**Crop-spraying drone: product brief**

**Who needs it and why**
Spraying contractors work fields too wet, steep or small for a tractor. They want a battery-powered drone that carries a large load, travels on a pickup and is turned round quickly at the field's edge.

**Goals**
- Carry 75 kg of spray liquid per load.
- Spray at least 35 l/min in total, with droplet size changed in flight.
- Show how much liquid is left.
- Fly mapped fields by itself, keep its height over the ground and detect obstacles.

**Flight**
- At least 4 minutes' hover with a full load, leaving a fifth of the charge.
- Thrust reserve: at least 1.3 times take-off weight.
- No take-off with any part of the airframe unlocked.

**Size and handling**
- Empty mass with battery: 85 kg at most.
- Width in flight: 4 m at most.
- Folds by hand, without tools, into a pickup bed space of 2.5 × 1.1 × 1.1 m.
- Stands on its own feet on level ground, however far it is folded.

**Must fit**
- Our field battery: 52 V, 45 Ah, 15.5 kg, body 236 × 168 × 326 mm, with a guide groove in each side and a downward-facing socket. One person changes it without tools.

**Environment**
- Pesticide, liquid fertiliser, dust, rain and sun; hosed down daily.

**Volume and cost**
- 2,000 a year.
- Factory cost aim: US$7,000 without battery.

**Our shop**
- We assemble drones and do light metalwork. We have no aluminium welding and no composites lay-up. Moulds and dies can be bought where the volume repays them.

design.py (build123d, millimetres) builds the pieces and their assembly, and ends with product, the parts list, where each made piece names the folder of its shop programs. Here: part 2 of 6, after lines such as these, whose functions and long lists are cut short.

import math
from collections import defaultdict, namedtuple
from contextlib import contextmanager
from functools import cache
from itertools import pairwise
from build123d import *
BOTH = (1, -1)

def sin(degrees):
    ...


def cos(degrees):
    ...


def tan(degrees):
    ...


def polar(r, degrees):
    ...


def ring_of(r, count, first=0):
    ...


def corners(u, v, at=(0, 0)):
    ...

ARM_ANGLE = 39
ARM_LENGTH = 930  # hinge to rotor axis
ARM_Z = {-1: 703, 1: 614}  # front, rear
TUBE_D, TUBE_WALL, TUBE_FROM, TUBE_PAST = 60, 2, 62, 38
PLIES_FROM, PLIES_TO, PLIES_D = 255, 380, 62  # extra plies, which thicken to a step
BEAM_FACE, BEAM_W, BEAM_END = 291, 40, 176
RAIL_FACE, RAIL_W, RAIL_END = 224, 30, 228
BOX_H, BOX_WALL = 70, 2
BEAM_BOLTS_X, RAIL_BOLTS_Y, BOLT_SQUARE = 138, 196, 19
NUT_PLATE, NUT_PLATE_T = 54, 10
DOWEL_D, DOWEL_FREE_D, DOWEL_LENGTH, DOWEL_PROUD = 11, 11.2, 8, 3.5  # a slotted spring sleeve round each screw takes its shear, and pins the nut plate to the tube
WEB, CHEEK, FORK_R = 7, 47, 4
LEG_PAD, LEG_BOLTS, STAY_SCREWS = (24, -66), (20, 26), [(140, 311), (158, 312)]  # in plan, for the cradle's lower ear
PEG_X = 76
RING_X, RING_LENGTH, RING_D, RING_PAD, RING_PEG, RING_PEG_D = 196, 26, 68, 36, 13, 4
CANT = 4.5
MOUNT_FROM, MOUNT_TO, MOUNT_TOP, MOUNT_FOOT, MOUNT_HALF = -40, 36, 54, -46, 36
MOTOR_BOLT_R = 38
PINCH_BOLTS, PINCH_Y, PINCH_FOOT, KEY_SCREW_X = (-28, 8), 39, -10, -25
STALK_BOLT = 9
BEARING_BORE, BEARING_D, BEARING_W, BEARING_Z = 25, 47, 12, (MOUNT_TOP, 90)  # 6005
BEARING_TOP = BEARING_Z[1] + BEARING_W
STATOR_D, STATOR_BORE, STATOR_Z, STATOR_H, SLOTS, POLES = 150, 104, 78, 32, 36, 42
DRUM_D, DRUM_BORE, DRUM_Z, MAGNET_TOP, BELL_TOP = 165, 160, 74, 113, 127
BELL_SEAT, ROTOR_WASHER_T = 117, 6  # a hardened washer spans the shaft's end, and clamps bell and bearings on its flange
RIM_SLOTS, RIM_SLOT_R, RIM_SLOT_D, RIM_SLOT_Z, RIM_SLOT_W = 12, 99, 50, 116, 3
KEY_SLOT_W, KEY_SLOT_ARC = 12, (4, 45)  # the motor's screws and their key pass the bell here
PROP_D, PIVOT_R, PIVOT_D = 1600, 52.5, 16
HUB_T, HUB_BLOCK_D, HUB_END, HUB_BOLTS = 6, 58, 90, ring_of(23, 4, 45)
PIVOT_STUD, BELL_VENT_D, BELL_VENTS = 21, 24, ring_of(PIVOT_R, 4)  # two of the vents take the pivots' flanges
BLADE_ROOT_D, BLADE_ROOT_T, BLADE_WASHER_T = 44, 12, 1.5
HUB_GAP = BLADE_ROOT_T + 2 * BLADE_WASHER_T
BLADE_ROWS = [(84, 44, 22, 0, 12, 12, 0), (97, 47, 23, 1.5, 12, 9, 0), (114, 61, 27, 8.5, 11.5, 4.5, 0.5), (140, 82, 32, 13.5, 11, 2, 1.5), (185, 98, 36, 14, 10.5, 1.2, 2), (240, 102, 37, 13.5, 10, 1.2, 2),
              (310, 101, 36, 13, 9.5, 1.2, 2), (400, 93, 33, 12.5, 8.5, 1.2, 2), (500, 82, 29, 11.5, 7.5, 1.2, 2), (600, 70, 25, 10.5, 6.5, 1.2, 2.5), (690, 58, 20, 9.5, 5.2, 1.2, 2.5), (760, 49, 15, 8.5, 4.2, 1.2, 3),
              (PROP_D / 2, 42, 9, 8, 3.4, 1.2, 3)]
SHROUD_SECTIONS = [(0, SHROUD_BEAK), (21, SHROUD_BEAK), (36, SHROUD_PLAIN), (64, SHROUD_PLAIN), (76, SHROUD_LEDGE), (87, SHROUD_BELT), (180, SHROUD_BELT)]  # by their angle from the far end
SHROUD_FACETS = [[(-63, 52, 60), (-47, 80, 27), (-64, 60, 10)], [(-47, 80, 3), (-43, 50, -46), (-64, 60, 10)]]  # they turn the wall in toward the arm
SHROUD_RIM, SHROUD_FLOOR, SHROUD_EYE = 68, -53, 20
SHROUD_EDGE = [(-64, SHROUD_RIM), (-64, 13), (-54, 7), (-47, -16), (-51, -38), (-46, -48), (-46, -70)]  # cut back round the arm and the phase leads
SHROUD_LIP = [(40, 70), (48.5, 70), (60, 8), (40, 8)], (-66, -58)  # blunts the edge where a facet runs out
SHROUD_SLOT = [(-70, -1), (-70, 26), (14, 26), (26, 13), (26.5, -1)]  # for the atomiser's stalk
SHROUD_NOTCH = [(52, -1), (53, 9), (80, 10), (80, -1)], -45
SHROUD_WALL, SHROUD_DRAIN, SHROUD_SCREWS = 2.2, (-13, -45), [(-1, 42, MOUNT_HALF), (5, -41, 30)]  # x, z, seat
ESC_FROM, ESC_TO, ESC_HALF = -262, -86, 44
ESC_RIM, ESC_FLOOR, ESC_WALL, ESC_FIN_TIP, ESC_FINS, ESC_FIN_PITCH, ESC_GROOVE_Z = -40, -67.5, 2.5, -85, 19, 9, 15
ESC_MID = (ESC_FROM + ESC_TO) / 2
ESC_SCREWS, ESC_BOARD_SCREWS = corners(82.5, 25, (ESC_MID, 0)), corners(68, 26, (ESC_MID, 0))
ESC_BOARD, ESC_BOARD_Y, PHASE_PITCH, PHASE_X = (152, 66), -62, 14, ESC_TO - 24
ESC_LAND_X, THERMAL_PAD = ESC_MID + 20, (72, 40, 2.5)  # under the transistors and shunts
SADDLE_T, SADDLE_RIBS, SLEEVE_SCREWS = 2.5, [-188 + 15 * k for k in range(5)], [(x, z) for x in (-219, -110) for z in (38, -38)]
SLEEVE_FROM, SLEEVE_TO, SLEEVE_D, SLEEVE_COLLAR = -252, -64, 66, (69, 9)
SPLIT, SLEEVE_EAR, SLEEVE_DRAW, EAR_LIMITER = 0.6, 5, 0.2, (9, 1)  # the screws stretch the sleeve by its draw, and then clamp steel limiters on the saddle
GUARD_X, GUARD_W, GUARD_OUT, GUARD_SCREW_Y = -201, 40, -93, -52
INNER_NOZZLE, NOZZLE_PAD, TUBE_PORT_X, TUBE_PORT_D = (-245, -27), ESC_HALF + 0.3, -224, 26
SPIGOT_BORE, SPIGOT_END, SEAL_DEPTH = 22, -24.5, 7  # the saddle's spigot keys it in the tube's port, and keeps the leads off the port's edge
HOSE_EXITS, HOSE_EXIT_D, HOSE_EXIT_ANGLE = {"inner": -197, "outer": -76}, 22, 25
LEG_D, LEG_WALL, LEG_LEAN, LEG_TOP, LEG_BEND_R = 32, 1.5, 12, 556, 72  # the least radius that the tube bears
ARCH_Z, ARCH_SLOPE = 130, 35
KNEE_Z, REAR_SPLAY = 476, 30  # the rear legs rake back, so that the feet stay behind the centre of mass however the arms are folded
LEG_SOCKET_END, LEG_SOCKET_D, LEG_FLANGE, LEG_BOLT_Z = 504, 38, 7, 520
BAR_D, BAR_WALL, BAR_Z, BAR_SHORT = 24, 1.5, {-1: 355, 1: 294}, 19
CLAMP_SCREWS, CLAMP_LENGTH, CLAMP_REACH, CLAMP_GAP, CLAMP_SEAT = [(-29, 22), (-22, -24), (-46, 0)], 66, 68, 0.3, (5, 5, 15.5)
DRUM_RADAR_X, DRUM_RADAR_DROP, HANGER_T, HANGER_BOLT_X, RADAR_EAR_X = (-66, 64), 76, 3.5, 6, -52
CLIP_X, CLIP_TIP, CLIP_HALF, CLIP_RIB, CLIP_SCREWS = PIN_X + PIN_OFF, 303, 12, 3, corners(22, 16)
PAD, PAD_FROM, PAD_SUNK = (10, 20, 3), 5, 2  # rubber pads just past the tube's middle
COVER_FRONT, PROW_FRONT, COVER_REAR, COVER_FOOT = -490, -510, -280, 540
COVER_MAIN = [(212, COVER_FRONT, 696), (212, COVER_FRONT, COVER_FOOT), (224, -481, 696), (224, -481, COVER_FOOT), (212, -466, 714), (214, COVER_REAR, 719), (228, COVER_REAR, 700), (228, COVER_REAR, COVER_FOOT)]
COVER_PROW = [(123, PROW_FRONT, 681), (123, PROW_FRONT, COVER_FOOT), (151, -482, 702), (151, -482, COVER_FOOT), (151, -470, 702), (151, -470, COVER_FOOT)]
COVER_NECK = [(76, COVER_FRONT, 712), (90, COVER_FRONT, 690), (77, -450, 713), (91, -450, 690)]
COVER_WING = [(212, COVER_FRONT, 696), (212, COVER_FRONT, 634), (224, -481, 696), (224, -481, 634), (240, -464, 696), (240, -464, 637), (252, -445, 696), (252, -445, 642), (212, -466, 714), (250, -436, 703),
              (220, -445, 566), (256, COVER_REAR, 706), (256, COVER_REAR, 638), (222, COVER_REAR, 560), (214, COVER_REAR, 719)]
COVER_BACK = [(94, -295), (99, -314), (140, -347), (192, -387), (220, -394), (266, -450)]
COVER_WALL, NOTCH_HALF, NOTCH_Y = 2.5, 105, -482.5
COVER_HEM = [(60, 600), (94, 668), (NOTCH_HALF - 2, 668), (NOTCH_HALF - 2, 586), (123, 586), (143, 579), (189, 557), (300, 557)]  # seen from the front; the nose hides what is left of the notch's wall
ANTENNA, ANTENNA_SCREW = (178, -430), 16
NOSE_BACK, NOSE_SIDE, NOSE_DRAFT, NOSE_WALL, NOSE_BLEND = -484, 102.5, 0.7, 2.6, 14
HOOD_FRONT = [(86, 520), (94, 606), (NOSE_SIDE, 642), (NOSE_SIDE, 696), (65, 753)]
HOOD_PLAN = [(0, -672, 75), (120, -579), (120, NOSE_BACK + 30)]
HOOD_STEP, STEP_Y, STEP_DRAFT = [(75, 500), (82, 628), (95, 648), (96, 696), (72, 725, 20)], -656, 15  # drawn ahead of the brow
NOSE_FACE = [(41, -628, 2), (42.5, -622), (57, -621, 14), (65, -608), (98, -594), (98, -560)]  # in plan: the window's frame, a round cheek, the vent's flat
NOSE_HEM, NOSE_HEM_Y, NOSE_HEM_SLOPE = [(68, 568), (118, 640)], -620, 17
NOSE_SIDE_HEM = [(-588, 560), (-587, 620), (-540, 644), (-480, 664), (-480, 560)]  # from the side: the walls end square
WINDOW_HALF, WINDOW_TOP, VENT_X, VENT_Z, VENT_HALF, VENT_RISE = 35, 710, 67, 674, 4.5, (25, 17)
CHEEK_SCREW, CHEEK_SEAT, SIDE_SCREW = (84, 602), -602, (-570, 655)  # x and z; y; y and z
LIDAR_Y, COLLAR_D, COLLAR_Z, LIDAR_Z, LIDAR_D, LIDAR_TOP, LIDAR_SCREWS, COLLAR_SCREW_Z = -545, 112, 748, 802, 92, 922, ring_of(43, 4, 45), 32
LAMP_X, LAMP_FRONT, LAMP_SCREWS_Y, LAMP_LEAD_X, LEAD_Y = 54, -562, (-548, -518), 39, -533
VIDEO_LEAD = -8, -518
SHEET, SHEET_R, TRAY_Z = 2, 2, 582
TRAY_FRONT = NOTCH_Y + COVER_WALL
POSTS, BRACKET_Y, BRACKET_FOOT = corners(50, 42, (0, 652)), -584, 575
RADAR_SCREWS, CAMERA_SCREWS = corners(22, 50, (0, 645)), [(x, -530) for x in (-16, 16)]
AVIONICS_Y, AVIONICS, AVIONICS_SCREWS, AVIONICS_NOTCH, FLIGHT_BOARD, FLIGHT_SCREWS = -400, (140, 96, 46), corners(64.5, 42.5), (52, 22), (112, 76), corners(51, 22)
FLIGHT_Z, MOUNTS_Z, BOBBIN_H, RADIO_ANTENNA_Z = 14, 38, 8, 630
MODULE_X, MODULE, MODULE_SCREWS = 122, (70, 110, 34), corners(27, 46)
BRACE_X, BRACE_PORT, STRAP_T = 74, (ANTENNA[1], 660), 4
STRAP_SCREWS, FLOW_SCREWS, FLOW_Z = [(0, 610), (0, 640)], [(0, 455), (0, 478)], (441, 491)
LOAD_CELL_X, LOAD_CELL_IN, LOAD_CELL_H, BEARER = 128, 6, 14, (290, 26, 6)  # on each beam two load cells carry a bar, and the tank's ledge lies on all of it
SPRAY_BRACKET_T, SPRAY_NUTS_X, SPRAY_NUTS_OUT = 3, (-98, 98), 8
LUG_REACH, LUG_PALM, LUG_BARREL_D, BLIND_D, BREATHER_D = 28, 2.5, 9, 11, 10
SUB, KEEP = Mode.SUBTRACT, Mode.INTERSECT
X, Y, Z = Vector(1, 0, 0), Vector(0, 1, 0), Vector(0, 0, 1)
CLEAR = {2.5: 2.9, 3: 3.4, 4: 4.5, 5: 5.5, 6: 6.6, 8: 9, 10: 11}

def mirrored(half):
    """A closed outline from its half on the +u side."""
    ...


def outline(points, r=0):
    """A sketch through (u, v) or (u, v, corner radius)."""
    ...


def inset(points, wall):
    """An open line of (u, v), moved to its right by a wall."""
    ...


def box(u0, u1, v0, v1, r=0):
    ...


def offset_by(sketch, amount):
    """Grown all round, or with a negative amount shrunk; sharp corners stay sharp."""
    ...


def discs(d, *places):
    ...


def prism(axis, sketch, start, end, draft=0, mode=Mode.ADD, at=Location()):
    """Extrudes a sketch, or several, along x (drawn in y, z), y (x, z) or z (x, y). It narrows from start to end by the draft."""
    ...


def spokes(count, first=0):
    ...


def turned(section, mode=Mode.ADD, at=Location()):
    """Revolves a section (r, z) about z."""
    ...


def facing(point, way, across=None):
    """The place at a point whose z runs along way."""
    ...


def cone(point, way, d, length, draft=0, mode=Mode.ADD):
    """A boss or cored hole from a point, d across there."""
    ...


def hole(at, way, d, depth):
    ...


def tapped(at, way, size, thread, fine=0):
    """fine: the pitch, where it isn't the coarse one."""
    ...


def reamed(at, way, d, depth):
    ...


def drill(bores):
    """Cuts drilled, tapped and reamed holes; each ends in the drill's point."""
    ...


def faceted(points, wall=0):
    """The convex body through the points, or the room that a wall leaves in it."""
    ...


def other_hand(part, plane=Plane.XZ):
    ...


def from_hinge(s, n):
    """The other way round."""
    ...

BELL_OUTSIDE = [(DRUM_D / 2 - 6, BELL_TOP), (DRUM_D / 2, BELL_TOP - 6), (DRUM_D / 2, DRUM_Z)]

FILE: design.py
BELL_INSIDE = [(DRUM_BORE / 2 + 0.5, DRUM_Z), (DRUM_BORE / 2, DRUM_Z + 1), (DRUM_BORE / 2, MAGNET_TOP), (DRUM_BORE / 2 - 4, MAGNET_TOP)]
BELL_HOLES = [tapped((x, y, BELL_TOP), -Z, 6, 20) for x, y in HUB_BOLTS]
BELL_WELL_D, BELL_BORE = 32, BEARING_BORE - 0.03
DRUM_VENTS = [hole((*polar(DRUM_D / 2, angle), MAGNET_TOP + 1.5), polar(-1, angle), 2.5, 8) for angle in range(15, 360, 30)]


@cache
def bell_forging():
    r = DRUM_D / 2
    with BuildPart() as p:
        turned([(0, BEARING_TOP - 1), (15.6, BEARING_TOP - 1), (16, BEARING_TOP + 6), (30, BEARING_TOP + 8), (32, BELL_TOP - 4, 3), (r - 8, BELL_TOP - 4, 3), (r - 5.2, BELL_TOP - 7), (r - 3.3, DRUM_Z - 1),
                (r + 2.4, DRUM_Z - 1), (r + 0.7, BELL_TOP - 5.5), (r - 6, BELL_TOP + 0.8), (0, BELL_TOP + 0.8)])
    return p.part


@cache
def make_rotor_bell():
    with BuildPart() as p:
        add(bell_forging())
        turned([(0, BELL_TOP), *BELL_OUTSIDE, (0, DRUM_Z)], KEEP)
        turned([*BELL_INSIDE, (BELL_INSIDE[-1][0], DRUM_Z)], SUB)
        cone((0, 0, BEARING_TOP), -Z, 40, 3, mode=SUB)
        cone((0, 0, BELL_TOP), -Z, BELL_BORE, 30, mode=SUB)
        cone((0, 0, BELL_TOP), -Z, BELL_WELL_D, BELL_TOP - BELL_SEAT, mode=SUB)
        prism("z", discs(BELL_VENT_D, *BELL_VENTS), BELL_TOP, BELL_TOP - 6, mode=SUB)
        with BuildSketch(Plane.XY.offset(BELL_TOP)):
            for turn in range(0, 360, 90):
                SlotArc(Edge.make_circle(MOTOR_BOLT_R, start_angle=turn + KEY_SLOT_ARC[0], end_angle=turn + KEY_SLOT_ARC[1]), KEY_SLOT_W)
        extrude(amount=-8, mode=SUB)
        prism("z", discs(RIM_SLOT_D, *ring_of(RIM_SLOT_R, RIM_SLOTS)), RIM_SLOT_Z, RIM_SLOT_Z + RIM_SLOT_W, mode=SUB)
        drill(BELL_HOLES + DRUM_VENTS)
    return p.part


SHAFT_R, SHAFT_TOP = BEARING_BORE / 2 + 0.005, BELL_SEAT - 0.5
SHAFT_SECTION = [(0, MOUNT_TOP - 4), (15, MOUNT_TOP - 4), (15.5, MOUNT_TOP - 3.5), (15.5, MOUNT_TOP), (SHAFT_R, MOUNT_TOP), (SHAFT_R, SHAFT_TOP - 1.5), (SHAFT_R - 0.6, SHAFT_TOP), (0, SHAFT_TOP)]
SHAFT_HOLE, SHAFT_CORE = tapped((0, 0, SHAFT_TOP), -Z, 10, 23), hole((0, 0, MOUNT_TOP - 4), Z, 16, 40)
SPACER_LENGTH, SPACERS = BEARING_Z[1] - BEARING_Z[0] - BEARING_W, {"inner": (25.2, 30), "outer": (42, 46.9)}


@cache
def make_motor_shaft():
    with BuildPart() as p:
        turned(SHAFT_SECTION)
        drill([SHAFT_HOLE, SHAFT_CORE])
    return p.part


def sleeve(bore, d, length):
    with BuildPart() as p:
        turned([(bore / 2, 0), (d / 2, 0), (d / 2, length), (bore / 2, length)])
    return p.part


@cache
def make_inner_spacer():
    return sleeve(*SPACERS["inner"], SPACER_LENGTH)


@cache
def make_outer_spacer():
    return sleeve(*SPACERS["outer"], SPACER_LENGTH)


@cache
def make_stator():
    with BuildPart() as p:
        turned([(STATOR_BORE / 2, 0), (STATOR_D / 2, 0), (STATOR_D / 2, STATOR_H), (STATOR_BORE / 2, STATOR_H)])
        turned([(58, -5), (72, -5), (72, STATOR_H + 5), (58, STATOR_H + 5)])  # end turns
        with PolarLocations(67.5, SLOTS):
            Box(17, 2, 100, mode=SUB)
    return p.part


@cache
def make_magnet_ring():
    with BuildPart() as p:
        turned([(STATOR_D / 2 + 0.7, 0), (DRUM_BORE / 2 - 0.03, 0), (DRUM_BORE / 2 - 0.03, STATOR_H + 4), (STATOR_D / 2 + 0.7, STATOR_H + 4)])
        with PolarLocations(STATOR_D / 2 + 0.7, POLES):
            Box(4, 1.5, 100, mode=SUB)
    return p.part


HUB_PIVOTS = [reamed((side * PIVOT_R, 0, HUB_T), -Z, PIVOT_D, HUB_T + 2) for side in BOTH]
HUB_HOLES = [hole((x, y, HUB_T), -Z, CLEAR[6], HUB_T + 1) for x, y in HUB_BOLTS]


@cache
def hub_outline():
    return outline(mirrored([(12, -31, 30), (HUB_END, -19, 18), (HUB_END, 19, 18), (12, 31, 30)]))


@cache
def make_hub_plate():
    with BuildPart() as p:
        prism("z", hub_outline(), 0, HUB_T)
        cone((0, 0, 0), Z, BELL_WELL_D, HUB_T, mode=SUB)
        drill(HUB_PIVOTS + HUB_HOLES)
    return p.part


BLOCK_BORE, HUB_PILOT_R, HUB_PILOT_ENDS = 22, BELL_WELL_D / 2 - 0.02, (-HUB_T - 3.5, HUB_GAP + HUB_T - 0.5)  # the pilots centre both plates, and the propeller in the bell's well
BLOCK_SECTION = [(HUB_PILOT_R - 0.6, HUB_PILOT_ENDS[1]), (HUB_PILOT_R, HUB_PILOT_ENDS[1] - 0.6), (HUB_PILOT_R, HUB_GAP), (HUB_BLOCK_D / 2, HUB_GAP), (HUB_BLOCK_D / 2, 0), (HUB_PILOT_R, 0), (HUB_PILOT_R, HUB_PILOT_ENDS[0] + 0.6), (HUB_PILOT_R - 0.6, HUB_PILOT_ENDS[0])]
BLOCK_HOLES = [hole((x, y, HUB_GAP), -Z, CLEAR[6], HUB_GAP + 1) for x, y in HUB_BOLTS]
PIVOT_LENGTH = 2 * HUB_T + HUB_GAP - 0.5  # short of the top face, so that its nut sets the blade's friction
PIVOT_SECTION = [(0, -3), (11, -3), (11, 0), (PIVOT_D / 2 + 0.015, 0), (PIVOT_D / 2 + 0.015, HUB_T - 0.5), (PIVOT_D / 2 - 0.02, HUB_T), (PIVOT_D / 2 - 0.02, PIVOT_LENGTH - 0.6), (PIVOT_D / 2 - 0.6, PIVOT_LENGTH),
                 (5, PIVOT_LENGTH), (5, PIVOT_LENGTH + PIVOT_STUD - 1), (4, PIVOT_LENGTH + PIVOT_STUD), (0, PIVOT_LENGTH + PIVOT_STUD)]


@cache
def make_hub_block():
    with BuildPart() as p:
        turned([*BLOCK_SECTION, *((BLOCK_BORE / 2, z) for z in HUB_PILOT_ENDS)])
        drill(BLOCK_HOLES)
    return p.part


@cache
def make_pivot_sleeve():
    with BuildPart() as p:
        turned(PIVOT_SECTION)
    return p.part


def blade_point(row, share, above):
    """A point of a blade section: a share of the chord behind the leading edge, so far above the chord."""
    radius, chord, lead, angle, *_, rise = row
    y = share * chord * cos(angle) - lead
    return Vector(radius - PIVOT_R, y, rise - y * tan(angle) + above)


def blade_section(row):
    shares, fullness, arch = (0, 0.04, 0.14, 0.32, 0.55, 0.8, 1), (0, 0.42, 0.82, 1, 0.82, 0.42, 0), (0, 0.2, 0.6, 1, 0.95, 0.55, 0)
    thick, edge = row[4:6]
    upper, lower = ([blade_point(row, s, side * (edge + (thick - edge) * f) / 2 + 0.2 * (thick - edge) * a) for s, f, a in zip(shares, fullness, arch)] for side in BOTH)
    return Wire([Edge.make_spline(upper), Edge.make_line(upper[-1], lower[-1]), Edge.make_spline(lower[::-1]), Edge.make_line(lower[0], upper[0])])


@cache
def make_blade_cw():
    """The solid root runs out into the aerofoil without a step."""
    half, grip = BLADE_ROOT_D / 2, BLADE_ROWS[0][0] - PIVOT_R
    with BuildPart() as p:
        prism("z", outline([(-half, -half, half - 2), (grip, -half), (grip, half), (-half, half, half - 2)]), -BLADE_ROOT_T / 2, BLADE_ROOT_T / 2)
        add(Solid.make_loft([blade_section(row) for row in BLADE_ROWS]))
        Cylinder(PIVOT_D / 2 + 0.02, BLADE_ROOT_T, mode=SUB)
    return p.part


@cache
def make_blade_ccw():
    return other_hand(make_blade_cw())


@cache
def shroud_body(wall=0):
    """The half on +y, or the room in it; it runs past the open top. Like sections are joined by cones, unlike ones by facets."""
    def section(angle, line):
        line = inset(line, wall)
        return (Rot(0, 0, angle) * (Plane.XZ * outline([(SHROUD_EYE, line[0][1]), *line, (SHROUD_EYE, line[-1][1])]))).face()

    with BuildPart() as p:
        for (a, first), (b, last) in pairwise(SHROUD_SECTIONS):
            if first == last:
                revolve(section(a, first), Axis.Z, b - a)
            else:
                loft([section(a, first), section(b, last)], ruled=True)
        prism("z", box(-SHROUD_EYE - 1, SHROUD_EYE + 1, 0, SHROUD_EYE + 1), SHROUD_FLOOR - 2, SHROUD_RIM + 4)
        split(bisect_by=Plane((0, 0, SHROUD_FLOOR + wall), z_dir=(0, -sin(1.5), cos(1.5))))
        for a, b, c in ([Vector(q) for q in facet] for facet in SHROUD_FACETS):
            split(bisect_by=Plane(a, z_dir=(b - a).cross(c - a)).offset(-wall), keep=Keep.BOTTOM)
    return p.part


@cache
def shroud_cup(wall=0):
    """The sunk seats of the two screws: their outside, or with a wall their inside."""
    with BuildPart() as p:
        for x, z, seat in SHROUD_SCREWS:
            cone((x, seat + wall, z), Y, 13 - 2 * wall, 70, -1)
    return p.part


@cache
def shroud_openings():
    """The slot in the floor, and the notch under the beak."""
    with BuildPart() as p:
        prism("z", outline(SHROUD_SLOT), SHROUD_FLOOR - 5, SHROUD_FLOOR + 6)
        prism("z", outline(SHROUD_NOTCH[0]), SHROUD_FLOOR - 5, SHROUD_NOTCH[1])
    return p.part


@cache
def make_shroud_left():
    with BuildPart() as cups:
        add(shroud_cup())
        add(shroud_body(SHROUD_WALL / 2), mode=KEEP)
    with BuildPart() as p:
        add(shroud_body())
        add([shroud_body(SHROUD_WALL), shroud_openings()], mode=SUB)
        prism("y", outline([*SHROUD_EDGE, (110, SHROUD_EDGE[-1][1]), (110, SHROUD_RIM)]), 0, 110, 1.5, KEEP)
        prism("x", outline(SHROUD_LIP[0]), *SHROUD_LIP[1], mode=SUB)
        add(cups.part)
        add(shroud_cup(2), mode=SUB)
        for x, z, seat in SHROUD_SCREWS:
            cone((x, seat, z), Y, CLEAR[4], 3, mode=SUB)
        cone((SHROUD_DRAIN[0], 50, SHROUD_DRAIN[1]), Y, 6, 40, -1, SUB)
    return p.part


@cache
def make_shroud_right():
    return other_hand(make_shroud_left())


# ======================================================================== speed controller

ESC_DRAFT = 1.5


@cache
def esc_casting():
    with BuildPart() as p:
        prism("y", box(ESC_FROM, ESC_TO, -ESC_HALF, ESC_HALF, 6), ESC_RIM, ESC_FLOOR - ESC_WALL, ESC_DRAFT)
        prism("y", box(ESC_FROM + ESC_WALL + 0.5, ESC_TO - ESC_WALL - 0.5, -ESC_HALF + ESC_WALL + 0.5, ESC_HALF - ESC_WALL - 0.5, 3), ESC_RIM, ESC_FLOOR, ESC_DRAFT, SUB)
        prism("y", discs(9, *ESC_SCREWS, (GUARD_X, 38.5), (GUARD_X, -38.5)), ESC_FLOOR, ESC_RIM, 1.5)
        prism("y", discs(7.5, *ESC_BOARD_SCREWS), ESC_FLOOR, ESC_BOARD_Y, 3)
        land = THERMAL_PAD[0] / 2 + 1, THERMAL_PAD[1] / 2 + 1
        prism("y", box(ESC_LAND_X - land[0], ESC_LAND_X + land[0], -land[1], land[1], 3), ESC_FLOOR, ESC_BOARD_Y - 2, 3)
        fins = [Pos(ESC_MID + (k - ESC_FINS // 2) * ESC_FIN_PITCH, 0, 0) for k in range(ESC_FINS)]
        prism("y", box(-1.4, 1.4, -ESC_HALF + 1.5, ESC_HALF - 1.5), ESC_FLOOR - ESC_WALL, ESC_FIN_TIP, 2, at=fins)
        for up in BOTH:
            prism("y", box(ESC_FROM - 1, ESC_TO + 1, up * ESC_GROOVE_Z - 1.5, up * ESC_GROOVE_Z + 1.5), ESC_FIN_TIP, ESC_FIN_TIP + 4, 3, SUB)  # groove across the fins
            prism("x", outline([(ESC_FIN_TIP - 1, up * (ESC_HALF - 11)), (ESC_FIN_TIP + 10, up * ESC_HALF), (ESC_FIN_TIP - 1, up * ESC_HALF)]), ESC_FROM, ESC_TO, mode=SUB)
    return p.part


def guard_screw(up, out=0):
    """Where the guard's screw enters the case's drafted side, and the way out."""
    way = Vector(0, -sin(ESC_DRAFT), up * cos(ESC_DRAFT))
    return Vector(GUARD_X, GUARD_SCREW_Y, up * (ESC_HALF - (ESC_RIM - GUARD_SCREW_Y) * tan(ESC_DRAFT))) + way * out, way


PHASE_Y, PHASE_D = -50, 10
ESC_HOLES = [*(tapped((x, ESC_RIM, z), -Y, 4, 11) for x, z in ESC_SCREWS), *(tapped((x, ESC_BOARD_Y, z), -Y, 3, 4.2) for x, z in ESC_BOARD_SCREWS),
             *(tapped(guard_screw(up)[0], -guard_screw(up)[1], 4, 5.6) for up in BOTH), *(hole((ESC_TO, PHASE_Y, k * PHASE_PITCH), -X, PHASE_D, 5) for k in (-1, 0, 1))]


@cache
def make_controller_case():
    with BuildPart() as p:
        add(esc_casting())
        drill(ESC_HOLES)
    return p.part


@cache
def saddle_port():
    """The seat of the seal, and the spigot's bore."""
    seal, step = (TUBE_PORT_D + 1) / 2, ESC_RIM + SEAL_DEPTH
    with BuildPart() as p:
        turned([(0, ESC_RIM), (seal, ESC_RIM), (seal - 0.25, step), (SPIGOT_BORE / 2, step), (SPIGOT_BORE / 2 - 0.25, SPIGOT_END), (0, SPIGOT_END)], at=facing((TUBE_PORT_X, 0, 0), Y))
    return p.part


@cache
def saddle_casting():
    face = ESC_RIM + SADDLE_T
    with BuildPart() as p:
        prism("y", box(ESC_FROM, ESC_TO, -ESC_HALF, ESC_HALF, 6), ESC_RIM, face, 1.5)
        prism("y", [box(x - 1.7, x + 1.7, -ESC_HALF + 0.5, ESC_HALF - 0.5) for x in SADDLE_RIBS], face, -10, 1.5)
        prism("y", [box(x - 1.8, x + 1.8, -z, z) for x, z in SLEEVE_SCREWS if z > 0], face, -6, 1.5)
        prism("y", discs(10, *SLEEVE_SCREWS), face, -SPLIT, 1.5)
        for up in BOTH:  # pads for the inner atomiser
            prism("y", box(INNER_NOZZLE[0] - 14.5, INNER_NOZZLE[0] + 15, up * (ESC_HALF - 9), up * NOZZLE_PAD, 2), ESC_RIM, INNER_NOZZLE[1] + 7, 1.5)
        cone((ESC_FROM, 0, 0), X, TUBE_D, ESC_TO - ESC_FROM, mode=SUB)
        shoulder, key = -TUBE_D / 2 - 0.3, TUBE_PORT_D / 2 - 0.05
        turned([(0, face), (16.3, face), (16, shoulder), (key, shoulder), (key - 0.15, SPIGOT_END), (0, SPIGOT_END)], at=facing((TUBE_PORT_X, 0, 0), Y))
        add(saddle_port(), mode=SUB)
        prism("y", discs(CLEAR[4] + 0.3, *ESC_SCREWS), ESC_RIM, face, 3, SUB)
    return p.part

def nozzle_pad(up, along=0):
    """A point on the saddle's drafted pad, and the way out of it."""
    z = NOZZLE_PAD - (INNER_NOZZLE[1] - ESC_RIM) * tan(1.5)
    return Vector(INNER_NOZZLE[0] + along, INNER_NOZZLE[1], up * z), Vector(0, sin(1.5), up * cos(1.5))


SADDLE_HOLES = [*(tapped((x, -SPLIT, z), -Y, 4, 10) for x, z in SLEEVE_SCREWS),
                *(tapped(nozzle_pad(up, side * STALK_BOLT)[0], -nozzle_pad(up)[1], 5, 12) for up in BOTH for side in BOTH)]


@cache
def make_controller_saddle():
    with BuildPart() as p:
        add(saddle_casting())
        drill(SADDLE_HOLES)
    return p.part


@cache
def make_arm_sleeve():
    with BuildPart() as p:
        cone((SLEEVE_FROM, 0, 0), X, SLEEVE_D, SLEEVE_TO - SLEEVE_FROM)
        for x, way in ((-200, 1), (-125, -1)):  # chevron grooves
            prism("y", outline([(x, -22), (x + 3, -22), (x + way * 18 + 3, 0), (x + 3, 22), (x, 22), (x + way * 18, 0)]), 34, 20, mode=SUB)
        cone((SLEEVE_FROM, 0, 0), X, SLEEVE_D - 1.4, SLEEVE_TO - SLEEVE_FROM)
        cone((SLEEVE_FROM, 0, 0), X, *SLEEVE_COLLAR)
        prism("y", box(SLEEVE_FROM, SLEEVE_TO, -50, 50), SPLIT, 40, 1, KEEP)
        for x, z in SLEEVE_SCREWS:
            up = math.copysign(1, z)
            prism("y", box(x - 9, x + 9, up * 28, up * ESC_HALF, 1), SPLIT, SPLIT + SLEEVE_EAR, 1.5)
            for side in BOTH:
                with BuildPart(mode=Mode.PRIVATE) as gusset:
                    prism("y", box(x + side * 5, x + side * 8, up * 18, up * (ESC_HALF - 0.5)), SPLIT, 26, 1)
                    prism("x", outline([(SPLIT, 0), (SPLIT, up * ESC_HALF), (SPLIT + SLEEVE_EAR, up * (ESC_HALF - 1)), (25, up * 20), (25, 0)]), x - 9, x + 9, mode=KEEP)
                add(gusset.part)
            cone((x, SPLIT + SLEEVE_EAR, z), -Y, LIMITER_D + 0.3, SLEEVE_EAR, 1, SUB)
        cone((SLEEVE_FROM, 0, 0), X, TUBE_D, SLEEVE_TO - SLEEVE_FROM, mode=SUB)
    return p.part


GUARD_T = 3.5
GUARD_HOLES = [hole(guard_screw(up, GUARD_T + 0.5)[0], -guard_screw(up)[1], CLEAR[4], GUARD_T + 1) for up in BOTH]


def guard_band(t):
    side, bend = ESC_HALF + t, ESC_FIN_TIP + 6 - 0.4 * t
    half = [(ESC_RIM, side), (bend, side - (ESC_RIM - bend) * tan(ESC_DRAFT)), (GUARD_OUT + GUARD_T - t, 32 + 0.4 * t)]
    return outline([*half, *((y, -z) for y, z in reversed(half))])


@cache
def guard_moulding():
    with BuildPart() as p:
        prism("x", guard_band(GUARD_T), GUARD_X - GUARD_W, GUARD_X + GUARD_W)
        prism("x", guard_band(0), GUARD_X - GUARD_W, GUARD_X + GUARD_W, mode=SUB)
        prism("y", box(GUARD_X - GUARD_W / 2, GUARD_X + GUARD_W / 2, -60, 60), ESC_RIM - 3, GUARD_OUT - 1, 2, KEEP)
    return p.part


@cache
def make_controller_guard():
    with BuildPart() as p:
        add(guard_moulding())
        drill(GUARD_HOLES)
    return p.part


def hose_exit(side):
    return Vector(0, -side * sin(HOSE_EXIT_ANGLE), -cos(HOSE_EXIT_ANGLE))


@cache
def make_arm_tube(side):
    """Drilled for one hand: the motor leans toward +y (1) or -y (-1)."""
    start, end, across = TUBE_FROM + 1, ARM_LENGTH + TUBE_PAST, Vector(0, cos(CANT), -side * sin(CANT))
    with BuildPart() as p:
        bore, r = TUBE_D / 2 - TUBE_WALL, TUBE_D / 2
        turned([(bore, start), (r, start), (r, PLIES_FROM), (PLIES_D / 2, PLIES_TO), (r, PLIES_TO), (r, end), (bore, end)], at=facing((0, 0, 0), X))
        drill([hole((PEG_X, 0, 35), -Z, 6.2, 70), hole((RING_X + RING_PEG, 0, 35), -Z, RING_PEG_D + 0.2, 70)])
        cone((ARM_LENGTH + KEY_SCREW_X, 0, 0), -across, 5.2, 35, mode=SUB)
        cone((ARM_LENGTH + TUBE_PORT_X, 0, 0), -across * side, TUBE_PORT_D, 35, mode=SUB)
        for x in HOSE_EXITS.values():
            cone((ARM_LENGTH + x, 0, 0), hose_exit(side).rotate(Axis.X, -side * CANT), HOSE_EXIT_D, 35, mode=SUB)
    return p.part


# ======================================================================== frame

MID_Z, ARM_STEP = (ARM_Z[-1] + ARM_Z[1]) / 2, ARM_Z[-1] - ARM_Z[1]
RAIL_SLOPE = math.degrees(math.atan2(ARM_STEP, 2 * RAIL_BOLTS_Y))
RIVET_NUT_D, RIVET_NUT_LENGTH, BEAM_PORT_D = 7, 10, 25
BEAM_PORTS, BEAM_NUTS = (-58, -24, 24, 58), corners(86, 15, (0, -9))
BEAM_HOLES = [*(hole((side * x, -BEAM_W / 2, z), Y, DOWEL_D, 4) for side in BOTH for x, z in corners(BOLT_SQUARE, BOLT_SQUARE, (BEAM_BOLTS_X, 0))),
              *(hole((x, -BEAM_W / 2, 0), Y, BEAM_PORT_D, 4) for x in BEAM_PORTS), *(hole((x, -BEAM_W / 2, z), Y, RIVET_NUT_D, 4) for x, z in BEAM_NUTS),
              *(hole((side * LOAD_CELL_X, LOAD_CELL_IN, BOX_H / 2), -Z, RIVET_NUT_D, 4) for side in BOTH), *(hole((x, -SPRAY_NUTS_OUT, -BOX_H / 2), Z, RIVET_NUT_D, 4) for x in SPRAY_NUTS_X)]


def box_tube(w):
    with BuildSketch() as s:
        RectangleRounded(w, BOX_H, BOX_WALL + 0.5)
        RectangleRounded(w - 2 * BOX_WALL, BOX_H - 2 * BOX_WALL, 0.5, mode=SUB)
    return s.sketch


@cache
def make_cross_beam():
    with BuildPart() as p:
        prism("x", box_tube(BEAM_W), -BEAM_END, BEAM_END)
        drill(BEAM_HOLES)
    return p.part


def on_rail(y, z):
    """A place of the side view, from the rail's middle, along and across the sloping rail."""
    return y * cos(RAIL_SLOPE) - z * sin(RAIL_SLOPE), y * sin(RAIL_SLOPE) + z * cos(RAIL_SLOPE)


RAIL_HALF = RAIL_END / cos(RAIL_SLOPE)
RAIL_HOLES = [*(hole((RAIL_W / 2, *on_rail(y, z)), -X, DOWEL_D, RAIL_W + 1) for end in BOTH for y, z in corners(BOLT_SQUARE, BOLT_SQUARE, (end * RAIL_BOLTS_Y, -end * ARM_STEP / 2))),
              *(hole((RAIL_W / 2, *on_rail(y, z)), -X, RIVET_NUT_D, RAIL_W + 1) for y, z in CLIP_SCREWS)]


@cache
def make_side_rail():
    with BuildPart() as p:
        prism("y", box_tube(RAIL_W), -RAIL_HALF - 20, RAIL_HALF + 20)
        prism("x", outline([on_rail(a * RAIL_END, b * 120) for a, b in ((1, 1), (1, -1), (-1, -1), (-1, 1))]), -20, 20, mode=KEEP)  # ends cut upright
        drill(RAIL_HOLES)
    return p.part


NUT_PLATE_HOLES = [bore for x, y in corners(BOLT_SQUARE, BOLT_SQUARE) for bore in (hole((x, y, 0), Z, DOWEL_D, DOWEL_LENGTH - DOWEL_PROUD - BOX_WALL), tapped((x, y, NUT_PLATE_T), -Z, 8, NUT_PLATE_T + 2.5))]


@cache
def nut_plate_outline():
    return box(-NUT_PLATE / 2, NUT_PLATE / 2, -NUT_PLATE / 2, NUT_PLATE / 2, 8) - discs(34)


@cache
def make_nut_plate():
    with BuildPart() as p:
        prism("z", nut_plate_outline(), 0, NUT_PLATE_T)
        drill(NUT_PLATE_HOLES)
    return p.part


CLIP_FOOT = 4


@cache
def make_arm_clip():
    """x runs out from the rail's face, z up from its middle."""
    seat, tip, step, r = CLIP_X - RAIL_FACE, CLIP_TIP - RAIL_FACE, ARM_STEP / 2, TUBE_D / 2

    def side_view(inset):
        with BuildSketch() as s:
            half = [(inset - 0.3, 30), (10 + inset, step + 16), (seat - 18 + inset / 2, step + r + 6.5 - min(inset, 3.2)), (tip - inset, step + r + 6.5 - min(inset, 3.2))]
            add(outline([*half, *((x, -z) for x, z in reversed(half))]))
            for up in BOTH:
                add([discs(TUBE_D + 2 * inset, (seat, up * step)), box(seat, tip + 1, up * step - r - inset, up * step + r + inset)], mode=SUB)
                add(box(seat + PAD_FROM - inset, seat + PAD_FROM + PAD[0] + inset, up * step - r - PAD_SUNK - inset, up * step + r + PAD_SUNK + inset), mode=SUB)
        return s.sketch

    with BuildSketch() as pockets:
        add(side_view(CLIP_RIB + 0.3))
        Rectangle(44, CLIP_RIB, mode=SUB)
        for up in BOTH:
            with Locations((seat, up * step)):
                for angle in (0, 35, 70, 100, 145):
                    Rectangle(126 if angle < 60 else 82, CLIP_RIB, rotation=up * angle, mode=SUB)
    with BuildPart() as p:
        prism("y", side_view(0), 0, CLIP_HALF, 1)
        prism("y", [face for face in pockets.faces() if face.area > 2 * face.outer_wire().length * 0.55], CLIP_HALF, 1.5, 1, SUB)
        prism("y", box(-4, CLIP_FOOT + 0.4, -24, 24), 0, 30, 1)  # foot
        prism("x", box(-40, 40, -40, 40), 0, -5, mode=SUB)
        mirror(about=Plane.XZ)
        prism("x", discs(CLEAR[5], *CLIP_SCREWS), 0, CLIP_FOOT + 1, mode=SUB)
    return p.part


# ======================================================================== landing gear

HOOP_LEAN = math.degrees(math.atan(tan(LEG_LEAN) * cos(ARM_ANGLE)))
HOOP_SPLAY = math.degrees(math.asin(sin(LEG_LEAN) * sin(ARM_ANGLE)))


def leg_shift(end):
    """How far the leg's axis lies out from the middle of its four screws."""
    return end * ARM_STEP * tan(LEG_LEAN) / 2


SPLAY = {-1: HOOP_SPLAY, 1: REAR_SPLAY}


def leg_at(z, end=-1):
    """x and y of a leg's axis at a height, away from the middle."""
    x, y = from_hinge(LEG_PAD[0] + (MID_Z - CHEEK - z) * tan(LEG_LEAN), LEG_PAD[1])
    return x, y + max(KNEE_Z - z, 0) / cos(HOOP_LEAN) * (tan(SPLAY[end]) - tan(HOOP_SPLAY))


def down_leg(end, z):
    """How far down its socket's axis a height lies."""
    return (ARM_Z[end] - CHEEK - z) / cos(LEG_LEAN)


def flange_place(end):
    """The flange's middle in a leg socket, whose z runs up the leg."""
    return Rot(0, LEG_LEAN, 0) * Pos(-leg_shift(end), 0, 0)


@cache
def leg_socket_casting(end):
    length, seat = down_leg(end, LEG_SOCKET_END), down_leg(end, LEG_TOP)
    with BuildPart() as p:
        prism("z", box(-29 - leg_shift(end), 28 - leg_shift(end), -34.5, 34.5, 7), 12, -22, 1.5)
        prism("z", box(-60, 60, -60, 60), 0, -LEG_FLANGE, mode=KEEP, at=flange_place(end))
        cone((0, 0, 6), -Z, LEG_SOCKET_D + 2 * (length + 6) * tan(0.6), length + 6, 0.6)
        prism("z", box(-60, 60, -60, 60), 0, 20, mode=SUB, at=flange_place(end))
        turned([(0, -length), (15.7, -length), (15.2, -seat - 0.5), (14, -seat - 0.5), (14, -seat + 2.5), (16.4, -seat + 3), (16.4 + seat * tan(0.6), 8), (0, 8)], SUB)
    return p.part


def leg_socket_holes(end):
    place = flange_place(end)
    return [*(hole((place * Pos(x, y, 0)).position, -Plane(place).z_dir, CLEAR[6], LEG_FLANGE + 0.5) for x, y in corners(*LEG_BOLTS)), hole((0, 21, -down_leg(end, LEG_BOLT_Z)), -Y, 5.2, 43)]


def leg_socket(end):
    with BuildPart() as p:
        add(leg_socket_casting(end))
        cone((0, 0, -down_leg(end, LEG_TOP)), -Z, LEG_D + 0.1, 80, mode=SUB)
        drill(leg_socket_holes(end))
    return p.part


@cache
def make_front_leg_socket():
    return leg_socket(-1)


@cache
def make_rear_leg_socket():
    return leg_socket(1)


def in_hoop(z, end):
    """A point of a leg in the hoop's own plane: x aft, y up from the feet's centre line."""
    return Vector(end * leg_at(z, end)[1], (z - LEG_D / 2) / cos(HOOP_LEAN))


def hoop_corners():
    """From the top of the front leg to that of the rear one."""
    halves, arch = {}, in_hoop(ARCH_Z, 1).Y
    for end, splay in SPLAY.items():
        knee = in_hoop(KNEE_Z, end)
        foot = Vector(abs(knee.X) + (knee.Y - LEG_BEND_R) * tan(splay) - LEG_BEND_R / cos(splay), LEG_BEND_R)
        turn = 90 + splay + ARCH_SLOPE
        tip = foot + Vector(*polar(LEG_BEND_R / cos(turn / 2), splay - turn / 2))
        halves[end] = [in_hoop(LEG_TOP, end), *[knee] * (end > 0), Vector(end * tip.X, tip.Y), Vector(end * (tip.X - (arch - tip.Y) / tan(ARCH_SLOPE)), arch)]
    return [*halves[-1], *reversed(halves[1])]


def hoop_holes(side):
    """For the sockets' bolts, square to each leg's lean."""
    ways = {end: Vector(end * cos(ARM_ANGLE), sin(ARM_ANGLE) * sin(HOOP_LEAN), -side * sin(ARM_ANGLE) * cos(HOOP_LEAN)) for end in BOTH}
    return [hole(in_hoop(LEG_BOLT_Z, end) - way * 18, way, 5.2, 37) for end, way in ways.items()]


@cache
def make_landing_hoop(side):
    """Both hands are bent alike, and drilled from opposite faces."""
    with BuildPart() as p:
        with BuildLine() as path:
            FilletPolyline(*hoop_corners(), radius=LEG_BEND_R)
        with BuildSketch(Plane(path.line @ 0, z_dir=path.line % 0)):
            Circle(LEG_D / 2)
            Circle(LEG_D / 2 - LEG_WALL, mode=SUB)
        sweep()
        drill(hoop_holes(side))
    return p.part


def bar_tilt(end):
    """The clamps' turn about the bar."""
    return end * math.degrees(math.atan(tan(SPLAY[end]) / cos(HOOP_LEAN)))


def bar_half(end):
    return round(leg_at(BAR_Z[end])[0] - BAR_SHORT)


RADAR_BOLTS_X = DRUM_RADAR_X[0] - HANGER_BOLT_X, RADAR_EAR_X, DRUM_RADAR_X[1] + HANGER_BOLT_X


def bar_holes(end):
    """For the clamps, and at the rear for the radar, which hangs plumb."""
    ways = {side * (leg_at(BAR_Z[end])[0] + CLAMP_SCREWS[2][0]): Y for side in BOTH} | {x: Y.rotate(Axis.X, -bar_tilt(end)) for x in RADAR_BOLTS_X if end > 0}
    return [hole(X * x - way * BAR_D / 2, way, CLEAR[4], BAR_D + 1) for x, way in ways.items()]


def crossbar(end):
    with BuildPart() as p:
        add(facing((-bar_half(end), 0, 0), X) * sleeve(BAR_D - 2 * BAR_WALL, BAR_D, 2 * bar_half(end)))
        drill(bar_holes(end))
    return p.part


@cache
def make_front_crossbar():
    return crossbar(-1)


@cache
def make_rear_crossbar():
    return crossbar(1)


SKEWS = {end: math.degrees(math.asin(sin(HOOP_LEAN) * cos(splay))) for end, splay in SPLAY.items()}
BAR_SKEW = sum(SKEWS.values()) / 2


def bar_seat():
    """A little oval along the leg, so that one clamp suits the front and the rear."""
    with BuildSketch() as s:
        SlotOverall(BAR_D + 0.7, BAR_D, rotation=90)
    return s.sketch


@cache
def make_bar_clamp_left():
    """The half on +y. The bar comes from -x, the leg leans in toward it."""
    up, half, lean = Vector(-sin(BAR_SKEW), 0, cos(BAR_SKEW)), CLAMP_LENGTH / 2, Rot(0, -BAR_SKEW, 0)
    rim = [(q.X, q.Z) for q in ((lean * Pos(x, 0, z)).position for x, z in ((-26, half), (22, half), (22, -half), (-26, -half)))]
    with BuildPart() as p:
        cone(up * -half, up, LEG_D + 6.6, CLAMP_LENGTH)
        cone((0, 0, 0), -X, BAR_D + 6.6, CLAMP_REACH)
        prism("y", outline([(-5, 32), rim[0], (-CLAMP_REACH, 13), (-CLAMP_REACH, -13), rim[3], (5, -32)]), CLAMP_GAP, CLAMP_SEAT[0], 1)
        cone((CLAMP_SCREWS[2][0], 11, 0), Y, 10, CLAMP_SEAT[2] - 11, 1)
        prism("y", outline([*rim, (-CLAMP_REACH, -17), (-CLAMP_REACH, 17)]), CLAMP_GAP, 25, 1.5, KEEP)
        cone(up * -50, up, LEG_D, 100, mode=SUB)
        prism("x", bar_seat(), 0, -80, mode=SUB)
        prism("y", discs(CLEAR[4], *CLAMP_SCREWS), 0, 20, mode=SUB)
    return p.part


@cache
def make_bar_clamp_right():
    return other_hand(make_bar_clamp_left())


HANGER_SCREWS = [(y, -DRUM_RADAR_DROP) for y in (-20, 20)]
HANGER_HOLES = [hole((HANGER_BOLT_X, -16, 0), Y, CLEAR[4], 33)]


@cache
def hanger_moulding():
    """x runs away from the radar's end face."""
    with BuildPart() as p:
        prism("x", outline(mirrored([(28, -DRUM_RADAR_DROP - 10, 8), (28, -DRUM_RADAR_DROP + 14, 8), (14, 0)])), 0, HANGER_T, 1)
        cone((0, 0, 0), X, BAR_D + 7.4, 2 * HANGER_BOLT_X + 2, 0.6)
        cone((0, 0, 0), X, BAR_D + 0.45, 2 * HANGER_BOLT_X + 2, 0.6, SUB)
        prism("x", discs(CLEAR[4], *HANGER_SCREWS), 0, HANGER_T, mode=SUB)
    return p.part


@cache
def make_radar_hanger():
    with BuildPart() as p:
        add(hanger_moulding())
        drill(HANGER_HOLES)
    return p.part


# ======================================================================== covers


def both_sides(points):
    return [(side * x, y, z) for x, y, z in points for side in BOTH]


@cache
def cover_body(wall=0):
    wing = faceted([*COVER_WING, *((180, y, z) for _, y, z in COVER_WING)], wall)
    with BuildPart() as p:
        add([*(faceted(both_sides(block), wall) for block in (COVER_MAIN, COVER_PROW, COVER_NECK)), wing, wing.mirror(Plane.YZ)])
        prism("z", outline(mirrored([(NOTCH_HALF + wall, NOTCH_Y + wall), (NOTCH_HALF + wall + 2, -560)])), 480, 740, mode=SUB)  # notch for the nose
    return p.part


@cache
def cover_hem():
    """All that lies under the cover's lower edge."""
    with BuildPart() as p:
        prism("y", outline(mirrored([*COVER_HEM, (COVER_HEM[-1][0], 480)])), PROW_FRONT - 2, COVER_REAR + 2, 1)
    return p.part


@cache
def roof():
    """The plane of the cover's top."""
    return Plane(max((f for f in cover_body().faces() if f.normal_at().Z > 0.99), key=lambda f: f.area))


def on_roof(x, y):
    plane = roof()
    return Vector(x, y, plane.origin.Z - (y - plane.origin.Y) * plane.z_dir.Y / plane.z_dir.Z)


def roof_holes():
    return [hole(on_roof(side * ANTENNA[0] + dx, ANTENNA[1]), -roof().z_dir, d, COVER_WALL + 1) for side in BOTH for dx, d in ((-ANTENNA_SCREW, CLEAR[4]), (0, 12), (ANTENNA_SCREW, CLEAR[4]))]


def radio_antenna_place(side):
    """Upright on the inside of the cover's front."""
    return facing((side * ANTENNA[0], COVER_FRONT + COVER_WALL, RADIO_ANTENNA_Z), Y, Z)


NOSE_PORT = (0, 652), 40


@cache
def cover_moulding():
    with BuildPart() as p:
        add(cover_body())
        add(cover_body(COVER_WALL), mode=SUB)
        prism("z", outline(mirrored([*COVER_BACK, (COVER_BACK[-1][0], -600)])), 480, 740, mode=KEEP)
        add(cover_hem(), mode=SUB)
        prism("y", [discs(CLEAR[5], *POSTS), discs(NOSE_PORT[1], NOSE_PORT[0])], NOTCH_Y - 1, TRAY_FRONT + 1, mode=SUB)
    return p.part


@cache
def make_front_cover():
    with BuildPart() as p:
        add(cover_moulding())
        drill(roof_holes())
    return p.part


VENT_SEAT = BRACKET_Y - SHEET
NOSE_SCREWS = [(side * x, z) for x, z in ((VENT_X, VENT_Z), CHEEK_SCREW) for side in BOTH]


def vent_outline(side, grow=0):
    long, short = VENT_RISE
    return offset_by(outline([(side * (VENT_X + dx * VENT_HALF), VENT_Z + dz) for dx, dz in ((-1, long), (1, short), (1, -short), (-1, -long))]), grow)


@cache
def hood(wall=0):
    """Its open back ends with the nose."""
    with BuildPart() as p:
        prism("y", offset_by(outline(mirrored(HOOD_FRONT), 20), -wall), NOSE_BACK, HOOD_PLAN[0][1], NOSE_DRAFT)
        prism("z", offset_by(outline(mirrored(HOOD_PLAN)), -wall), 480, 780, mode=KEEP)
        fillet([e for e in p.edges(Select.NEW) if e.center().Y < NOSE_BACK - 80], NOSE_BLEND - wall)
    return p.part


@cache
def nose_body(wall=0):
    with BuildPart() as sunk:
        prism("y", offset_by(outline(mirrored(HOOD_STEP)), wall / cos(STEP_DRAFT)), STEP_Y, VENT_SEAT, STEP_DRAFT)
        prism("z", offset_by(outline(mirrored(NOSE_FACE)), -wall), 480, 780, mode=SUB)
    with BuildPart() as p:
        add(hood(wall))
        add(sunk.part, mode=SUB)
        for side in BOTH:  # sunk vents, with the screws at their floor
            prism("y", vent_outline(side, wall * 0.8), VENT_SEAT - NOSE_WALL + wall, -625, -1, SUB)
    return p.part


@cache
def nose_openings():
    """The radar's window, the vents above and below their screws, and the screws' holes and pockets."""
    with BuildSketch() as vents:
        add([vent_outline(side, -0.4) for side in BOTH])
        add(box(-NOSE_SIDE, NOSE_SIDE, VENT_Z - 5.5, VENT_Z + 5.5), mode=SUB)
    with BuildPart() as p:
        prism("y", box(-WINDOW_HALF - 0.8, WINDOW_HALF + 0.8, 520, WINDOW_TOP + 0.8), -632, -618, 1.5)
        prism("y", [vents.sketch, discs(CLEAR[4], *((side * VENT_X, VENT_Z) for side in BOTH))], VENT_SEAT - 4, VENT_SEAT)
        for side in BOTH:
            turned([(0, 0), (CLEAR[4] / 2, 0), (CLEAR[4] / 2 + 0.2, VENT_SEAT - CHEEK_SEAT), (3.8, VENT_SEAT - CHEEK_SEAT), (4.1, 30), (0, 30)], at=facing((side * CHEEK_SCREW[0], VENT_SEAT, CHEEK_SCREW[1]), -Y))
    return p.part


@cache
def nose_cuts():
    """What the core takes from the shell: the open bottom, and the collar's notch."""
    hem = Plane.XZ.offset(-NOSE_HEM_Y) * outline(mirrored([*NOSE_HEM, (NOSE_HEM[-1][0], 440)]))
    with BuildPart() as p:
        extrude(hem, 160, (0, cos(NOSE_HEM_SLOPE), sin(NOSE_HEM_SLOPE)), both=True)
        prism("x", outline(NOSE_SIDE_HEM), -NOSE_SIDE - 5, NOSE_SIDE + 5)
        prism("z", [discs(COLLAR_D + 1, (0, LIDAR_Y)), outline(mirrored([(COLLAR_D / 2 + 0.5, LIDAR_Y), (COLLAR_D / 2 + 2, -470)]))], COLLAR_Z - 4, 800)
    return p.part


def side_screw(side):
    """Where the screw enters the nose's drafted side, and the way in."""
    return Vector(side * (NOSE_SIDE - (NOSE_BACK - SIDE_SCREW[0]) * tan(NOSE_DRAFT)), *SIDE_SCREW), -X * side


NOSE_HOLES = [hole(side_screw(side)[0] + X * side, -X * side, CLEAR[4], NOSE_WALL + 1.5) for side in BOTH]


@cache
def nose_moulding():
    with BuildPart() as bosses:
        for side in BOTH:
            cone((side * CHEEK_SCREW[0], VENT_SEAT, CHEEK_SCREW[1]), -Y, 10.6, 30, -1)
        add(hood(), mode=KEEP)
    with BuildPart() as p:
        add(nose_body())
        add([nose_body(NOSE_WALL), nose_cuts()], mode=SUB)
        add(bosses.part)
        add(nose_openings(), mode=SUB)
    return p.part


@cache
def make_nose():
    with BuildPart() as p:
        add(nose_moulding())
        drill(NOSE_HOLES)
    return p.part


COLLAR_WALL, COLLAR_H = 2.5, LIDAR_Z - COLLAR_Z
COLLAR_HOLES = [hole((side * (COLLAR_D / 2 - 2.5 * COLLAR_SCREW_Z / COLLAR_H), 0, COLLAR_SCREW_Z), Vector(-side * COLLAR_H, 0, -2.5).normalized(), 2.4, 8.5) for side in BOTH]  # for the ties of the lidar's leads


@cache
def collar_moulding():
    height, wall, r = COLLAR_H, COLLAR_WALL, COLLAR_D / 2
    with BuildPart() as p:
        turned([(15, height), (r - 2.5, height, 2), (r, 0), (r - wall, 0), (r - 2.5 - wall, height - wall), (15, height - wall)])
        prism("z", discs(9.6, *LIDAR_SCREWS), height - wall, 0, 0.55)  # pillars round the screws
        prism("z", discs(CLEAR[4] + 1, *LIDAR_SCREWS), 0, height, 0.55, SUB)
        prism("z", box(r - 8, r - 3, -2.9, 2.9), height - wall, COLLAR_SCREW_Z - 4, 0.55, at=spokes(2))  # ribs behind the side screws
    return p.part


@cache
def make_lidar_collar():
    with BuildPart() as p:
        add(collar_moulding())
        drill(COLLAR_HOLES)
    return p.part


# ======================================================================== sheet parts

Flange = namedtuple("Flange", "start end up sketch")  # bent square along start to end, on its right; the sketch's x runs that way from start, its y on from the bend
Sheet = namedtuple("Sheet", "base flanges t r place")


def folded(sheet):
    with BuildPart() as p:
        prism("z", sheet.base, 0, sheet.t)
        for f in sheet.flanges:
            along = Vector(*f.end) - Vector(*f.start)
            edge = Plane((*f.start, 0), x_dir=along.normalized(), z_dir=Z).location
            centre, out = sheet.t + sheet.r if f.up > 0 else -sheet.r, sheet.r + sheet.t
            with BuildSketch() as bend:
                add(discs(2 * out, (0, centre)))
                add(discs(2 * sheet.r, (0, centre)), mode=SUB)
                add(box(-out, 0, centre, centre - f.up * out), mode=KEEP)
            prism("x", bend.sketch, 0, along.length, at=edge)
            prism("y", f.sketch if f.up > 0 else f.sketch.mirror(Plane.XZ), -sheet.r, -out, at=edge * Pos(0, 0, centre))
        add(sheet.place * p.part, mode=Mode.REPLACE)
    return p.part


def pierced(sketch, *holes):
    """holes: (diameter, places)"""
    with BuildSketch() as s:
        add(sketch)
        add([discs(d, *places) for d, places in holes], mode=SUB)
    return s.sketch


CLINCH_HOLE = {4: 5.4, 5: 6.4, 6: 8.7}
BEND = SHEET + SHEET_R
MODULE_HOLES = [(side * MODULE_X + x, AVIONICS_Y + y) for side in BOTH for x, y in MODULE_SCREWS]


@cache
def tray_sheet():
    back, front, wide, narrow, foot = -BEAM_FACE - BEND, TRAY_FRONT + BEND, 96, NOTCH_HALF - 1, TRAY_Z + BEND
    floor = outline(mirrored([(wide, back), (wide, back - 6), (170, back - 6, 4), (170, -368), (210, -402, 4), (210, COVER_FRONT + 5, 4), (111, COVER_FRONT + 5, 3), (111, front + 5), (narrow, front + 5), (narrow, front)]))
    floor = pierced(floor, (CLEAR[4], [*MODULE_HOLES, *((x, AVIONICS_Y + y) for x, y in AVIONICS_SCREWS)]), (24, [(x, -322) for x in (-60, 60)]), (BREATHER_D, [(0, AVIONICS_Y)]))
    rear = pierced(box(0, 2 * wide, 0, ARM_Z[-1] + 32 - foot), (CLEAR[5], [(wide + x, ARM_Z[-1] + z - foot) for x, z in BEAM_NUTS]), (BEAM_PORT_D + 3, [(wide + x, ARM_Z[-1] - foot) for x in BEAM_PORTS]),
                   (CLINCH_HOLE[4], [(wide + x, z - foot) for x, z in STRAP_SCREWS]))
    face = outline([(narrow + x, z - foot) for x, z in mirrored([(narrow, foot), (narrow, 680), (70, 704)])])
    face = pierced(face, (CLEAR[5], [(narrow + x, z - foot) for x, z in POSTS[::2]]), (CLINCH_HOLE[5], [(narrow + x, z - foot) for x, z in POSTS[1::2]]),
                   (NOSE_PORT[1], [(narrow, NOSE_PORT[0][1] - foot)]))
    return Sheet(floor, [Flange((wide, back), (-wide, back), 1, rear), Flange((-narrow, front), (narrow, front), 1, face)], SHEET, SHEET_R, Pos(0, 0, TRAY_Z))


@cache
def make_front_tray():
    return folded(tray_sheet())


@cache
def brace_sheet():
    """The right one, drawn in y and z. It ties the tray's floor and the nose's upper post to the beam."""
    back, front, foot, out = -BEAM_FACE - SHEET - BEND, TRAY_FRONT + SHEET + BEND, TRAY_Z + SHEET + BEND, BRACE_X + BEND
    (y0, y1), (z0, z1), (post_x, post_z) = (AVIONICS_Y - MODULE[1] / 2, AVIONICS_Y + MODULE[1] / 2), (ARM_Z[-1] - 33, ARM_Z[-1] + 11.5), POSTS[0]
    low, high = post_z - 14, post_z + 10
    web = outline([(y0, foot), (y1, foot), (y1, foot + 6), (back - 6, z0), (back, z0), (back, z1), (back - 6, z1), (front + 6, high), (front, high), (front, low), (front + 6, low), (y0, foot + 6)])
    web = pierced(web, (BEAM_PORT_D, [BRACE_PORT]), (56, [(-372, 656)]))
    sole = pierced(box(0, y1 - y0, 0, MODULE_X + MODULE[0] / 2 - out), (CLEAR[4], [(y - y0, x - out) for x, y in MODULE_HOLES if x > 0]), (44, [(AVIONICS_Y - y0, MODULE_X - out)]))
    heel = pierced(box(0, z1 - z0, 0, 18), (CLEAR[5], [(ARM_Z[-1] + z - z0, x - out) for x, z in BEAM_NUTS if x > 0]))
    tab = pierced(box(0, high - low, 0, 32), (CLINCH_HOLE[5], [(high - post_z, BRACE_X - SHEET_R - post_x)]))
    flanges = [Flange((front, high), (front, low), -1, tab), Flange((back, z0), (back, z1), 1, heel), Flange((y0, foot), (y1, foot), 1, sole)]
    return Sheet(web, flanges, SHEET, SHEET_R, Plane.YZ.offset(BRACE_X).location)


@cache
def make_tray_brace_right():
    return folded(brace_sheet())


@cache
def make_tray_brace_left():
    return other_hand(make_tray_brace_right(), Plane.YZ)

@cache
def bracket_sheet():
    """Drawn as seen from behind, with x to the left."""
    top, foot, shelf, sill = COLLAR_Z - BEND, BRACKET_FOOT + BEND, 44, 62
    depth = lambda y: y - BRACKET_Y - SHEET_R
    (x0, z0), (y1, z1), ear = CHEEK_SCREW, SIDE_SCREW, 9
    wide = abs(side_screw(1)[0].X) - NOSE_WALL - 0.2 - BEND
    plate = outline(mirrored([(sill, foot), (sill, foot + 8), (x0 + 7, z0 - 7, 4), (x0 + 7, z0 + 5, 4), (x0 - 2, z0 + 16), (wide - 5, z1 - ear), (wide, z1 - ear), (wide, z1 + ear), (wide - 5, z1 + ear), (78, 704, 5), (shelf, top - 6), (shelf, top)]))
    plate = pierced(plate, (CLEAR[5], POSTS), (CLEAR[4], RADAR_SCREWS), (CLINCH_HOLE[4], NOSE_SCREWS), (20, [NOSE_PORT[0]]))
    tab = pierced(box(0, 2 * ear, 0, depth(y1) + ear), (CLINCH_HOLE[4], [(ear, depth(y1))]))
    upper = pierced(outline([(0, 0), (2 * shelf, 0), (2 * shelf + 9, 14), (2 * shelf + 9, depth(-492), 14), (-9, depth(-492), 14), (-9, 14)]),
                    (CLEAR[4], [(shelf + x, depth(LIDAR_Y + y)) for x, y in LIDAR_SCREWS]), (24, [(shelf, depth(LIDAR_Y))]))
    lower = pierced(box(0, 2 * sill, 0, depth(-500)), (CLEAR[4], [(sill + x, depth(y)) for x, y in [*CAMERA_SCREWS, *((side * LAMP_X, y) for side in BOTH for y in LAMP_SCREWS_Y)]]),
                    (10, [(sill - VIDEO_LEAD[0], depth(VIDEO_LEAD[1])), *((sill + x, depth(LEAD_Y)) for x in (-LAMP_LEAD_X, 0, LAMP_LEAD_X))]))
    flanges = [*(Flange((side * wide, z1 - side * ear), (side * wide, z1 + side * ear), 1, tab) for side in BOTH), Flange((shelf, top), (-shelf, top), 1, upper), Flange((-sill, foot), (sill, foot), 1, lower)]
    return Sheet(plate, flanges, SHEET, SHEET_R, Plane((0, BRACKET_Y - SHEET, 0), x_dir=-X, z_dir=Y).location)


@cache
def make_sensor_bracket():
    return folded(bracket_sheet())


@cache
def strap_outline():
    return pierced(box(-14, 14, FLOW_Z[0], STRAP_SCREWS[1][1] + 12, 5), (CLEAR[4], STRAP_SCREWS + FLOW_SCREWS))


@cache
def make_flowmeter_strap():
    with BuildPart() as p:
        prism("z", strap_outline(), 0, STRAP_T)
    return p.part


CRADLE_SCREWS = [from_hinge(*q) for q in corners(*LEG_BOLTS, LEG_PAD)]
CRADLE_WINDOWS = [[(390, 422), (447, 422), (447, 488), (390, 488)], [(390, 502), (447, 502), (447, 580), (390, 552)], [(475, 422), (532, 422), (532, 510), (475, 510)],
                  [(475, 524), (532, 524), (532, 610), (475, 610)], [(346, 590), (388, 590), (420, 638), (346, 638)]]
